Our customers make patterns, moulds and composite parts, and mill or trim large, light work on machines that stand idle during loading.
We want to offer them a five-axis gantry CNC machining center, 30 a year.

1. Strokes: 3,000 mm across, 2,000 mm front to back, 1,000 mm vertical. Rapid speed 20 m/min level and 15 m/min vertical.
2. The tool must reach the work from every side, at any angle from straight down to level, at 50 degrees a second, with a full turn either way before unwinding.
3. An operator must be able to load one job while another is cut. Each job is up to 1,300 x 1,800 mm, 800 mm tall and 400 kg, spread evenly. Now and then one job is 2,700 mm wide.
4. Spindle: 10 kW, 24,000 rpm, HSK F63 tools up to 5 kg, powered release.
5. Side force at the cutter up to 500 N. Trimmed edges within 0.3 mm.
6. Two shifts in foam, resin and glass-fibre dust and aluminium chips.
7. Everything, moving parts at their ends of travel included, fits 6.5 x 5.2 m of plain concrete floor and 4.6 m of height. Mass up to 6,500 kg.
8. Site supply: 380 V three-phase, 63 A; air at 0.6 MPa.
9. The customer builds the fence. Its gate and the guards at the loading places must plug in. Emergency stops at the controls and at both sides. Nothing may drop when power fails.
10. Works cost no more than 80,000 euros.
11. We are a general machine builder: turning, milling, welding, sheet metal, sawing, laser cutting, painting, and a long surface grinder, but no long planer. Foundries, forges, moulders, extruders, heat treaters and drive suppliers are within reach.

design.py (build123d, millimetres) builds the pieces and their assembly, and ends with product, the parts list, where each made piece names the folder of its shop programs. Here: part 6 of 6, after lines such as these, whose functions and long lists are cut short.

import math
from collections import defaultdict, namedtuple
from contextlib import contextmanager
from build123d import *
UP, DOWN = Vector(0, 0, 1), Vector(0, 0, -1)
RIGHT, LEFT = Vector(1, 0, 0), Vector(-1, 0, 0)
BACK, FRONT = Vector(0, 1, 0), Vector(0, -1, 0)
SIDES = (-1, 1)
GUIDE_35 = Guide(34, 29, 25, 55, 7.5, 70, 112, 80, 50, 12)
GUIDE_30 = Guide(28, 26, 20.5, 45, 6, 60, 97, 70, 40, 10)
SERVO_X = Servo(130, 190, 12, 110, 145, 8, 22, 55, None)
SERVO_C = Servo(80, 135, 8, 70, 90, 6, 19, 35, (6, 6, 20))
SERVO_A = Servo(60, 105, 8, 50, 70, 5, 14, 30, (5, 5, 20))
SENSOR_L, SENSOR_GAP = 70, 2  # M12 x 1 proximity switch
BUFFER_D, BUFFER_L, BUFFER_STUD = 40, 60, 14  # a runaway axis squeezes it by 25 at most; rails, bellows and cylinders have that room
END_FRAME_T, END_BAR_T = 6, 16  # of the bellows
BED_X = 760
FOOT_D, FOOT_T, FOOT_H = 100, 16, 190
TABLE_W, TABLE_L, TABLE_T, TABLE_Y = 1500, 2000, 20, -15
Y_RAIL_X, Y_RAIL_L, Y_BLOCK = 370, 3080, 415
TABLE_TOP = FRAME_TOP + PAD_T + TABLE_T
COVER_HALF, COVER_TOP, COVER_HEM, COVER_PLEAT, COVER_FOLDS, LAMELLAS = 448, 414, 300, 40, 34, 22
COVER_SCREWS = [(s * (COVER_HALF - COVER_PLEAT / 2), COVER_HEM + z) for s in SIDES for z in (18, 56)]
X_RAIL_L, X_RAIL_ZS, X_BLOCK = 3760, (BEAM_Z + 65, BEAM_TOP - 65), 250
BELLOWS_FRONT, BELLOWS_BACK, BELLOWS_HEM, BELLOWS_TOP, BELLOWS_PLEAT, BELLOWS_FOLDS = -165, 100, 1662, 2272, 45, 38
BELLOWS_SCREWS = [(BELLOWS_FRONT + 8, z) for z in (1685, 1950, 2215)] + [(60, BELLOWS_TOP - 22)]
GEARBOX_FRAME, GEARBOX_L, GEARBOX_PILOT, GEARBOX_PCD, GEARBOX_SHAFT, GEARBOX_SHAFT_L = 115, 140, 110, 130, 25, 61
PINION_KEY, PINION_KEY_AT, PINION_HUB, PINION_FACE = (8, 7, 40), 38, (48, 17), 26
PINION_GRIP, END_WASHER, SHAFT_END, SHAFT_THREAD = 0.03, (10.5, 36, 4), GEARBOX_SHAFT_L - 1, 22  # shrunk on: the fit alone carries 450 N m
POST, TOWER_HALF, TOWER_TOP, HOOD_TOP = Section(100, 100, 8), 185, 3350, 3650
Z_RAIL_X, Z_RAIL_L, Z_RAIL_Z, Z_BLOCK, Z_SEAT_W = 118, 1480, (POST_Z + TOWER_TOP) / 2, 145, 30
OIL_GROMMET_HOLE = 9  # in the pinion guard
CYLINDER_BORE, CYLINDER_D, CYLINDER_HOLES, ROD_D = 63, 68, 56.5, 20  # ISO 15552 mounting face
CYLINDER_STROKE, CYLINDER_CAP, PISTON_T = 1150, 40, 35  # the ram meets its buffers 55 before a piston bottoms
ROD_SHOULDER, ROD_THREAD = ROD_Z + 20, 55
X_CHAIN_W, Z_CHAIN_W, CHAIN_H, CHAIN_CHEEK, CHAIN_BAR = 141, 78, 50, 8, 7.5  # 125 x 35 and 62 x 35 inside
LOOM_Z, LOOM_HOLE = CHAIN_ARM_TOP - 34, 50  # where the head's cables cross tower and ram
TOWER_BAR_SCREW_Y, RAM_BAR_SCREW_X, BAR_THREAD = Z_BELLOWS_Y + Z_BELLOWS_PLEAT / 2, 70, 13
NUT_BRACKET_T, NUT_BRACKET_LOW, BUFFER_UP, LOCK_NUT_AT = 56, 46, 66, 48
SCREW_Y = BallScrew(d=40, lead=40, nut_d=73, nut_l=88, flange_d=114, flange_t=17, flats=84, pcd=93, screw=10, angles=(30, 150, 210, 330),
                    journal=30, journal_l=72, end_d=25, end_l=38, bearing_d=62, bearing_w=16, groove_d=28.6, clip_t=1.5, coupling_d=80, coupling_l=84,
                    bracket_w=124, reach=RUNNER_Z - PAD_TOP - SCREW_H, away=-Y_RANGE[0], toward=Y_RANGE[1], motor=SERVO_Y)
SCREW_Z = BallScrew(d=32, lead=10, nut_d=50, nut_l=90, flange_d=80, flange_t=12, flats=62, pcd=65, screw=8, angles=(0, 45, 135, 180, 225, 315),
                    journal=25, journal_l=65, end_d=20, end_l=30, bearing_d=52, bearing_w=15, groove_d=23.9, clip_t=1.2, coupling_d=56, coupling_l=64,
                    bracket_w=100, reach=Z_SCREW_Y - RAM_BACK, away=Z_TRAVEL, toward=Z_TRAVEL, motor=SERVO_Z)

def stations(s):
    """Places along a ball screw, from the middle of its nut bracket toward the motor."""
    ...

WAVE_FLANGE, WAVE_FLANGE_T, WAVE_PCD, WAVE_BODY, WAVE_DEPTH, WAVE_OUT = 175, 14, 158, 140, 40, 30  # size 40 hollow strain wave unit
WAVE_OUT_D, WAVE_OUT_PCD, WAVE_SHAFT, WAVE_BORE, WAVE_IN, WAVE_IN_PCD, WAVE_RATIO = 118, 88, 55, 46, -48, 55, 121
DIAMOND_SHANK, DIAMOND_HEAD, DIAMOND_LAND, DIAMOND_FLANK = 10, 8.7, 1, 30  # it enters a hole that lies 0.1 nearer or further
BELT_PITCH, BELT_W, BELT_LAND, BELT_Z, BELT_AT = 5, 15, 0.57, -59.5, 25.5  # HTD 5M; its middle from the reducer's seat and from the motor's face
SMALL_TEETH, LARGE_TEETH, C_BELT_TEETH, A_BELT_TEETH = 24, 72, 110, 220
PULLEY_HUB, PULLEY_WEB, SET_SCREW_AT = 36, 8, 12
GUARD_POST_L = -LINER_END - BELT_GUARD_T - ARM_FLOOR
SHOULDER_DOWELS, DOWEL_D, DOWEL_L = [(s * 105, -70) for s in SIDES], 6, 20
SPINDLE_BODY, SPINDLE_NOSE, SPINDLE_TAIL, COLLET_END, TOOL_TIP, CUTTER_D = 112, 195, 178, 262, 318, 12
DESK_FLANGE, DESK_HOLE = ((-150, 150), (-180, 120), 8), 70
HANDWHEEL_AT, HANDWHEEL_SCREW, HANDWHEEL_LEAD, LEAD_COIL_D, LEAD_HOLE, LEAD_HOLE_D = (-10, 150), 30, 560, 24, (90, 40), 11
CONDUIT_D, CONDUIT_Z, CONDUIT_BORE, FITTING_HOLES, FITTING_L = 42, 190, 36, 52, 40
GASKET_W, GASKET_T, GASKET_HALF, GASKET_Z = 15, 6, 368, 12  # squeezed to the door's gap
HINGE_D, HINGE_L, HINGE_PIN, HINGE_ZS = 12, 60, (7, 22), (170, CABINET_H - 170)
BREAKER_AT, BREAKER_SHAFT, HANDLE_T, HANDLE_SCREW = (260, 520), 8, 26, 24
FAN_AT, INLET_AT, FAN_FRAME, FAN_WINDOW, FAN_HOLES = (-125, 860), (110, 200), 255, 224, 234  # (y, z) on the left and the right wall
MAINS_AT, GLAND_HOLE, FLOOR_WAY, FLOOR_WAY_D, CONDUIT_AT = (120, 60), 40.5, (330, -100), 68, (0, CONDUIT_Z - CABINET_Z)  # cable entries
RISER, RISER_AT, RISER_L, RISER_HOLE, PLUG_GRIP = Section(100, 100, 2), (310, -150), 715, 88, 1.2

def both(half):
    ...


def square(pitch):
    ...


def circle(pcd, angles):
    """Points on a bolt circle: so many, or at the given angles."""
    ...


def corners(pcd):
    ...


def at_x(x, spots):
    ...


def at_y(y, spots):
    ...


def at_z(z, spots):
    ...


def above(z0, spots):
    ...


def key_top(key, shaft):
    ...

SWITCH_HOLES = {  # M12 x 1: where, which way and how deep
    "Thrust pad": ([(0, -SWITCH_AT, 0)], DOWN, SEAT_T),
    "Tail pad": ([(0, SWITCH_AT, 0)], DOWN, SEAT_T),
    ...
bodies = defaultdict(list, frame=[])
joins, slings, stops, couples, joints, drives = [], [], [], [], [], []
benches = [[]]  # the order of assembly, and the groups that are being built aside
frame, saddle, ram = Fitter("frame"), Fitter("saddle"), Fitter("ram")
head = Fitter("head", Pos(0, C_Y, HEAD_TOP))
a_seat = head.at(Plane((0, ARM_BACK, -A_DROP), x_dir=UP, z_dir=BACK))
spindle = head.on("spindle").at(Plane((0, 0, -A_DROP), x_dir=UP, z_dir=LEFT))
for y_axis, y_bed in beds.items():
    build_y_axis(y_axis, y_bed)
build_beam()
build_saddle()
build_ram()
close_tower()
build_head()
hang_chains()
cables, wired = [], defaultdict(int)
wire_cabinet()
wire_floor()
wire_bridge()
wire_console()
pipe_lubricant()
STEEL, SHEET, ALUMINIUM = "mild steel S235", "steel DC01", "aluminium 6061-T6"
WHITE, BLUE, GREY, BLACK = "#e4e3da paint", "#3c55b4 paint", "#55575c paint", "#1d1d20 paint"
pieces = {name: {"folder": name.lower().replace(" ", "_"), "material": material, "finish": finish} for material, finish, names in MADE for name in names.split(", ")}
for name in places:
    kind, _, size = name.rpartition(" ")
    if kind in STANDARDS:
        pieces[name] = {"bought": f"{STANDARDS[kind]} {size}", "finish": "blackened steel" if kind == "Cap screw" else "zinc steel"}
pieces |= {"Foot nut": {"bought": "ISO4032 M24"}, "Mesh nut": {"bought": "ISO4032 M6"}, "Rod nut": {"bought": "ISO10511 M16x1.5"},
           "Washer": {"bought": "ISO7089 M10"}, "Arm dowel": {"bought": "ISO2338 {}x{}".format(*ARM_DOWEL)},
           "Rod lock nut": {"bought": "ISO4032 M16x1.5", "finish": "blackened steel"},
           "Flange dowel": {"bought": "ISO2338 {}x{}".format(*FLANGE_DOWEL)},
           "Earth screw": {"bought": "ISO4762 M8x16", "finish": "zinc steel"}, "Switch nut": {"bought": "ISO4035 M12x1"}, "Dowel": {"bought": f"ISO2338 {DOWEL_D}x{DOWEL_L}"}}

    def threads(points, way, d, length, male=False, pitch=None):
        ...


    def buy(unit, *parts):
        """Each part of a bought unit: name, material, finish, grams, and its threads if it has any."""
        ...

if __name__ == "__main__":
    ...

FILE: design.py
    for name, (points, way, depth) in SWITCH_HOLES.items():
        pieces[name]["threads"] = threads(points, way, 12, depth, pitch=1)

    ORIGIN, BRIGHT = [(0, 0, 0)], "bright steel"
    for kind, g, size, length, per_mm, grams in (("X", GUIDE_35, 35, X_RAIL_L, 6.3, 1450), ("Y", GUIDE_35, 35, Y_RAIL_L, 6.3, 1450), ("Z", GUIDE_30, 30, Z_RAIL_L, 4.5, 880)):
        buy(f"profile rail and carriage {size}, standard, {length} long", (f"{kind} rail", "bearing steel", "ground steel", per_mm * length),
            (f"{kind} guide block", "bearing steel", "ground steel", grams, threads(at_z(g.height, square(g.holes)), DOWN, 8, g.thread)))
    for kind, s, code, screw_g, nut_g, bearing_g, coupling_g in (("Y", SCREW_Y, "06", 20700, 2310, 200, 1100), ("Z", SCREW_Z, "05", 7100, 980, 130, 380)):
        shoulder = stations(s).shoulder
        buy(f"ball screw and nut {s.d} x {s.lead}, ground, ends machined", (f"{kind} ball nut", "bearing steel", "grey steel", nut_g),
            (f"{kind} ball screw", "bearing steel", BRIGHT, screw_g, threads([(0, 0, shoulder + s.journal_l)], DOWN, s.journal, s.journal_l - LOCK_NUT_AT + 3, True, 1.5)))
        for name, unit in (("thrust", f"angular contact ball bearing 72{code} B, sealed, for pairing"), ("tail", f"deep groove ball bearing 62{code} 2RS")):
            buy(unit, *((f"{kind} {name} bearing {ring}", "bearing steel", BRIGHT, bearing_g / 2) for ring in ("inner", "outer")))
        buy(f"precision lock nut M{s.journal}x1.5", (f"{kind} lock nut", "steel", "blackened steel", 85, threads(ORIGIN, UP, s.journal, 14, pitch=1.5)))
        buy(f"shaft circlip DIN 471 {s.journal} x {s.clip_t}", (f"{kind} circlip", "spring steel", "blackened steel", 3))
        buy(f"disc coupling with clamp hubs, bores {s.end_d} and {s.motor.shaft}", (f"{kind} coupling", "aluminium", "aluminium", coupling_g))
    for kind, rating, grams in (("Y", "400 V 2.9 kW, 18.6 N m, frame 180", 13500), ("X", "400 V 1.8 kW, 11.5 N m, frame 130", 8800),
                                ("Z", "400 V 1.8 kW, 11.5 N m, frame 130, 24 V spring brake of 19 N m", 11000),
                                ("C", "400 V 800 W, 2.55 N m, frame 80", 2900), ("A", "400 V 400 W, 1.27 N m, frame 60", 1300)):
        buy(f"AC servo motor {rating}, absolute encoder", (f"{kind} servo", "aluminium", BLACK, 0.7 * grams), (f"{kind} servo rotor", "steel", BRIGHT, 0.3 * grams))
    buy("planetary gearbox, frame 115, 10 to 1, clamp hub input", ("Gearbox input", "alloy steel", BRIGHT, 900),
        ("Gearbox output", "alloy steel", BRIGHT, 1400, threads([(0, 0, SHAFT_END)], DOWN, 10, SHAFT_THREAD)),
        ("Gearbox", "alloy steel", "grey steel", 5500, threads(at_z(0, corners(GEARBOX_PCD)), DOWN, 8, 18) + threads(at_z(-GEARBOX_L, corners(SERVO_X.pcd)), UP, 8, 18)))
    buy("rack and pinion set, module 2, hardened and ground, 30 teeth", ("Rack", "hardened steel", "ground steel", 4500), ("Pinion", "hardened steel", "ground steel", 640))
    buy("strain wave reducer, hollow unit 40, high torque, 121 to 1, 382 N m, crossed roller output, bore 46", ("Reducer housing", "alloy steel", "blackened steel", 5240),
        ("Reducer output", "bearing steel", BRIGHT, 1540, threads(at_z(WAVE_OUT, circle(WAVE_OUT_PCD, 12)), DOWN, 6, 10)),
        ("Reducer input", "alloy steel", BRIGHT, 660, threads(at_z(WAVE_IN, circle(WAVE_IN_PCD, 6)), UP, 4, 6)))
    buy(f"timing pulley HTD 5M, {LARGE_TEETH} teeth, 15 mm belt, flange mounting", ("Reducer pulley", "aluminium", "aluminium", 330))
    for kind, m, teeth in (("C", SERVO_C, C_BELT_TEETH), ("A", SERVO_A, A_BELT_TEETH)):
        buy(f"timing pulley HTD 5M, {SMALL_TEETH} teeth, 15 mm belt, bore {m.shaft}, keyway", (f"{kind} motor pulley", "aluminium", "aluminium", 60,
            threads([(PULLEY_HUB / 2, 0, SET_SCREW_AT)], LEFT, 4, PULLEY_HUB / 2 - key_top(m.key, m.shaft))))
        buy(f"timing belt round-tooth 5 mm, 15 wide, endless, {teeth * BELT_PITCH} long, {teeth} teeth", (f"{kind} belt", "rubber", "black rubber", teeth / 4))
    buy("shaft end washer {} x {} x {}, hardened".format(*END_WASHER), ("End washer", "hardened steel", "blackened steel", 29))
    buy(f"diamond locating pin {DOWEL_D} p6, shank {DIAMOND_SHANK}, head {DIAMOND_HEAD}, hardened and ground, press fit", ("Diamond pin", "hardened steel", "ground steel", 3.3))
    for name, key in (("Pinion key", PINION_KEY), ("C motor key", SERVO_C.key), ("A motor key", SERVO_A.key)):
        buy("parallel key DIN6885 A {} x {} x {}".format(*key), (name, "steel C45", BRIGHT, round(0.0074 * math.prod(key))))
    buy("motor spindle 380 V 10 kW, 24000 rpm, HSK F63 tool clamp, liquid cooled, ceramic bearings", ("Spindle housing", "aluminium", "#303134 paint", 18500),
        ("Spindle nose", "steel", BRIGHT, 2300), ("Spindle release cylinder", "aluminium", "aluminium", 1200), ("Spindle shaft", "hardened steel", BRIGHT, 8000))
    buy("collet chuck HSK F63 with ER32 collet 12 and clamp nut", ("Tool holder", "hardened steel", "grey steel", 1050))
    buy("router cutter 12 x 40, two carbide-tipped flutes", ("Cutter", "hardened steel", "grey steel", 75))
    buy(f"air cylinder {CYLINDER_BORE} x {CYLINDER_STROKE}, round barrel, long rod, 1682 N pull at 6 bar",
        ("Balance cylinder", "aluminium", "aluminium", 4500, threads(at_z(0, square(CYLINDER_HOLES)), UP, 8, 17)),
        ("Balance rod", "chromed steel C45", "chrome", 3300, threads(ORIGIN, DOWN, 16, ROD_THREAD, True, 1.5)))
    buy("machine levelling foot M24 x 160, steel base 100, 2500 kg", ("Levelling foot", "steel", "zinc steel", 1400, threads([(0, 0, FOOT_T)], UP, 24, FOOT_H - FOOT_T - 14, True)))
    buy(f"stop buffer {BUFFER_D} x {BUFFER_L}, polyurethane rubber 90 Shore A, 430 J in 25 mm, stud M8",
        ("Buffer", "polyurethane rubber", "black rubber", 110, threads(ORIGIN, DOWN, 8, BUFFER_STUD, True)))
    buy("inductive proximity sensor M12x1, 4 mm range, 24 V 0.2 W, PNP, normally closed", ("Proximity switch", "brass", "nickel", 35, threads([(0, 0, 2)], UP, 12, SENSOR_L - 2, True, 1)))
    buy("way bellows, coated fabric, L section, with tapped end frames", ("Beam bellows", "fabric", "#141416 plastic", 6500),
        ("Beam bellows frame", "steel", BLACK, 1750, threads(at_x(-END_FRAME_T / 2, above(BELLOWS_HEM, BELLOWS_SCREWS)), RIGHT, 5, END_FRAME_T)))
    buy("way bellows, coated fabric, flat, with tapped end bars", ("Tower bellows", "fabric", "#141416 plastic", 900),
        ("Tower bellows bar", "aluminium", BLACK, 510, [t for s in SIDES for t in threads([(s * TOWER_HALF, 0, 0)], LEFT * s, 5, BAR_THREAD)]),
        ("Ram bellows bar", "aluminium", BLACK, 550, threads([(x, 0, 0) for x in both(RAM_BAR_SCREW_X)], BACK, 5, BAR_THREAD)))
    buy("way bellows, coated fabric, U section, with stainless lamellas and tapped end frames",
        ("Front bed bellows", "fabric", "stainless steel", 10000), ("Rear bed bellows", "fabric", "stainless steel", 10000),
        ("Bed bellows frame", "steel", BLACK, 1600, threads(at_y(-END_FRAME_T / 2, above(COVER_HEM, COVER_SCREWS)), BACK, 5, END_FRAME_T)))
    for name in ("Front bed bellows", "Rear bed bellows"):
        pieces[name]["inside"] = "#141416 plastic"
    for kind, width, chain_g, end_g in (("X", X_CHAIN_W, 3700, 100), ("Z", Z_CHAIN_W, 2700, 60)):
        buy(f"energy chain {width} x {CHAIN_H} of hinged links, with a shelf and clip-on end brackets, to which the lines are tied",
            (f"{kind} cable chain", "PA6", "#2c2a2c plastic", chain_g), (f"{kind} chain end", "PA6", "#2c2a2c plastic", end_g))
    buy("air service unit G3/8: lockable shut-off, filter, regulator, gauge and 24 V pressure sensor", ("Air service unit", "aluminium", "#8a8780 paint", 750))
    buy("3/2 air solenoid valve G1/8 with silencer, 24 V 3 W, vented at rest", ("Tool valve", "aluminium", "aluminium", 106))
    buy("relieving precision air regulator G3/8 with gauge", ("Air regulator", "aluminium", "#8a8780 paint", 350))
    buy("lubricator 1.5 L, 24 V 20 W, two outlets, with level switch", ("Lubricator", "PA6", "#d8cfa8 plastic", 2600))
    buy("oil distributor with five metering pistons", ("Oil distributor", "aluminium", "aluminium", 130))
    buy("grease block with five nipples", ("Grease block", "aluminium", "aluminium", 130))
    buy(f"aluminium spacer M5 x {GUARD_POST_L:g}", ("Guard post", "aluminium", "aluminium", 6))
    buy("air receiver 24 L, 10 bar, with check valve, safety valve and drain", ("Air receiver", "steel", WHITE, 13000))
    buy("spindle water chiller 230 V 900 W with pump and flow switch", ("Chiller", "steel", WHITE, 45000), ("Chiller foot", "rubber", "black rubber", 55))
    buy("braked swivel castor, rubber wheel 50 x 20, top plate 60 x 60, 40 kg", ("Castor", "zinc steel", "zinc steel", 223), ("Castor wheel", "rubber", "black rubber", 35))
    buy("five-axis CNC with screen and keypad, 24 V 40 W", ("CNC unit", "aluminium", "#2b2d33 paint", 3800), ("CNC screen", "glass", "#6f9bea plastic", 50), ("CNC keys", "ABS", "#b8bcbc plastic", 50))
    buy("operator keypad with two rotary switches, 24 V 5 W", ("Operator panel", "aluminium", "#2b2d33 paint", 1900), ("Operator keys", "ABS", "#b8bcbc plastic", 60),
        ("Feed dial", "ABS", "#b0403c plastic", 20), ("Spindle dial", "ABS", "#b0403c plastic", 20))
    collar = threads([(0, 0, -13)], UP, 22, 12.5, True, 1.5)
    buy("emergency stop switch, mushroom 40, latching, two NC contacts, 24 V 3 A", ("Stop button", "PA6", "black plastic", 30, collar), ("Stop button head", "PA6", "red plastic", 14))
    buy("push button switch, flush, one NO contact, 24 V 3 A", ("Push button", "PA6", "chrome", 25, collar), ("Push button cap", "PA6", "green plastic", 2))
    buy("emergency stop station 68 x 68, 40 mm head, two NC contacts, 24 V 3 A, with M20 gland",
        ("Stop station", "ABS", "yellow plastic", 135), ("Stop station head", "PA6", "red plastic", 14))
    buy("panel socket 22 mm, M12, eight poles, 24 V", ("Guard socket", "PA6", "black plastic", 25, collar))
    buy("LED pilot lamp 22 mm, 24 V 0.5 W", ("Pilot lamp", "PA6", "#55575c plastic", 20, collar))
    buy(f"weld-on lift-off cabinet hinge {HINGE_D} x {HINGE_L} with welding leaves, 30 kg a pair", ("Hinge pin", STEEL, WHITE, 32), ("Hinge barrel", STEEL, WHITE, 19))
    buy(f"self-adhesive EPDM foam strip {GASKET_W} x {GASKET_T}", ("Door gasket", "foam", "black rubber", 45))
    buy("earth bar with six screw clamps for 25 mm2", ("Earth bar", "brass", "brass", 420))
    buy("crimped earth cable lug for 16 mm2, hole 8.4", ("Earth lug", "copper", "tin", 4.5))
    buy(f"flanged fitting for corrugated conduit {CONDUIT_D}", ("Conduit fitting", "PA6", "black plastic", 50))
    buy("hex lock nut M22x1.5", ("Button nut", "PA6", "black plastic", 2, threads(ORIGIN, UP, 22, 5, pitch=1.5)))
    buy("handwheel pendant 5 V, 100 pulses", ("Handwheel", "ABS", "black plastic", 450, threads([(0, 0, s * HANDWHEEL_SCREW) for s in SIDES], RIGHT, 4, 10)))
    for name, unit, grams in (("Servo drive", "servo drive 400 V 12 A, 28 A peak, safe torque off", 3400), ("Head servo drive", "servo drive 400 V 3.5 A, 9 A peak, safe torque off", 1500),
                              ("Spindle inverter", "spindle inverter 400 V 15 kW 32 A, safe torque off", 8000), ("Mains filter", "three-phase mains filter 480 V 63 A", 2000),
                              ("Main contactor", "contactor 400 V 65 A, coil 24 V", 900),
                              ("Power supply", "power supply 400 V to 24 V 10 A", 1000), ("Distribution block", "distribution terminal block 500 V 100 A, four poles of seven ways", 280),
                              ("Safety controller", "safety controller 24 V, six two-channel inputs, four delayed safety outputs, one relay contact", 700),
                              ("Spindle breaker", "circuit breaker 400 V 40 A, three poles", 380), ("Servo breaker", "circuit breaker 400 V 25 A, three poles", 380),
                              ("Control breaker", "circuit breaker 400 V 6 A, three poles", 380), ("Chiller breaker", "circuit breaker 400 V 10 A, two poles", 250),
                              ("IO module", "fieldbus IO module 24 V, 32 in, 16 out", 500)):
        buy(unit, (name, "PC-ABS V0", "#4a4d52 plastic", grams))
    buy("braking resistor 40 ohm, aluminium clad, with thermal cut-out", ("Braking resistor", "aluminium", "aluminium", 1100))
    buy("nylon spacer M3 x 10", ("Board spacer", "PA6", "white plastic", 0.3))
    buy(f"filter fan {FAN_FRAME} x {FAN_FRAME} with louvred guard, 230 m3/h, 24 V 19 W", ("Filter fan", "PC-ABS V0", "#d2d2cc plastic", 2000))
    buy(f"louvred air inlet {FAN_FRAME} x {FAN_FRAME} with filter mat", ("Inlet filter", "PC-ABS V0", "#d2d2cc plastic", 600))
    buy("cable gland M40x1.5", ("Cable gland", "PA6", "black plastic", 55, threads(ORIGIN, DOWN, 40, 12, True, 1.5)))
    buy("hex lock nut M40x1.5", ("Gland nut", "PA6", "black plastic", 5, threads(ORIGIN, UP, 40, 5, pitch=1.5)))
    for name, hole, grams in (("Desk", DESK_HOLE, 12), ("Tray", LOOM_HOLE, 6), ("Lead", LEAD_HOLE_D, 1), ("Oil", OIL_GROMMET_HOLE, 1), ("Loom", LOOM_HOLE, 12)):
        buy(f"open grommet for a hole of {hole}", (f"{name} grommet", "rubber", "black rubber", grams))
    buy(f"sleeve grommet for a hole of {LOOM_HOLE}", ("Long loom grommet", "rubber", "black rubber", 16))
    for name, hole, grams in (("Floor cable seal", f"a hole of {FLOOR_WAY_D}", 45), ("Ram cable seal", f"a hole of {LOOM_HOLE}", 38), ("Riser seal", f"a hole of {RISER_HOLE}", 55)):
        buy(f"split multi-cable grommet with strain relief for {hole}", (name, "rubber", "black rubber", grams))
    buy("main switch and circuit breaker 400 V 63 A, with shaft and door-coupling rotary handle", ("Main breaker", "PC-ABS V0", "#4a4d52 plastic", 1100),
        ("Breaker handle", "PA6", "black plastic", 80, threads([(x, 0, 0) for x in both(HANDLE_SCREW)], FRONT, 4, 10)))
    for name in ("C belt", "A belt", "X cable chain", "Z cable chain", "Y circlip", "Z circlip"):
        pieces[name]["flexible"] = True  # a chain's hinged links are drawn as one piece that bends

    product = {
        "name": "Five-axis twin-table gantry machining centre",
        "yearly": 30,
        "pieces": pieces,
        "bodies": bodies,
        "joins": joins,
        "joints": joints,  # the machine has no enclosure: it is fenced on site, and the gate and the light curtains plug into the cabinet
        "stops": stops,  # working strokes: X 3000, Y 2000, Z 1000; within them the control keeps the tool off the tables
        "couples": couples,
        "slings": slings,
        "drives": drives,
        "tools": [{"on": "Tool holder-1", "at": list(spindle.point(0, 0, TOOL_TIP)), "payload_kg": 5},
                  *({"on": f"Table plate-{k}", "at": [s * BED_X, TABLE_Y, TABLE_TOP], "payload_kg": 400} for k, s in enumerate(SIDES, 1))],
        "carries": [{"on": [f"Table plate-{k}"], "newtons": 4000} for k in (1, 2)],
        # 380 V three-phase, 63 A: mains lead 5G16 > main breaker > distribution block 1 > contactor > filter > 40 A breaker > inverter,
        # and > 25 A breaker > distribution block 2 > the six servo drives.
        # 230 V: block 1 > 10 A breaker > chiller.
        # 24 V, 10 A, load 7 A: block 1 > 6 A breaker > power supply > block 3 > CNC, operator panel, IO module, safety controller, brake board, fan, pilot lamp.
        # Spindle 10 kW, 22 A: inverter 32 A with its braking resistor, 4G4 through both chains and both reducers; its tool and heat switches go to the IO module.
        # Y1, Y2 2.9 kW (28 A peak): servo drives 1 and 2, 4G2.5 and encoder cable along the floor.
        # X, Z 1.8 kW (20 A peak, Z held to 15 A): servo drives 3 and 4, 4G1.5 and encoder cable through the X chain.
        # Z brake 24 V 0.9 A, fused at 2 A: relay on the brake board, released only while the safety controller's contact is closed and the IO module reports torque on drive 4.
        # C 800 W, A 400 W (8 A peak): head servo drives 1 and 2, 4G0.75 and encoder cable through both chains.
        # IO module: ten limit and two C reference switches, air pressure, water flow, lubricator and tool valve. Handwheel: CNC.
        # Three stop buttons (console and both columns) and the gate's socket, two channels each: safety controller. The drives brake at once;
        # its delayed outputs then remove torque, drop the contactor and set the Z brake. Either light curtain's socket stops both tables and the bridge.
        # Earth: mains lead > earth bar, one conductor to a clamp > base (16 mm2, ring lug), spindle, cabinet door and console; every motor cable has its own earth core.
        # Oil: lubricator > saddle's distributor > X carriages and pinion, and > Z chain > ram's distributor > Z carriages and nut.
        # Grease: five nipples under each table's rear end > its carriages and nut.
        # Air 0.6 MPa: shop hose > service unit > check valve and receiver > X chain > regulator at 0.43 MPa > both balance cylinders;
        # service unit > tool valve > release cylinder, vented at rest so that the drawbar's springs hold the tool; service unit > nose purge.
        # Water: chiller > spindle jacket > chiller. Heat: the cabinet's 700 W warm the fan's 230 m3/h by 10 K.
        "cables": cables,  # the hoses' push-in fittings are drawn at the spindle only
        "order": benches[0],
        "show": [{"move": {"A": -90, "X": -600, "Y1": -500, "Y2": 300, "S": 720}, "seconds": 1.5},
                 {"move": {"Z": -380, "Y1": -800, "S": 1440}, "seconds": 1},
                 {"move": {"A": -45, "C": 180, "X": -350, "Y1": -400, "Y2": -100, "S": 2880}, "seconds": 1.5},
                 {"move": {"A": -135, "C": 365, "X": 600, "Z": -250, "Y1": 100, "Y2": -500, "S": 4320}, "seconds": 1.5},
                 {"move": {"A": 0, "C": 0, "X": 0, "Z": 0, "Y1": 0, "Y2": 0, "S": 5040}, "seconds": 1.5}],
        "spec": {"grams": 5_500_000, "volts": 380, "watts": 24000},
    }
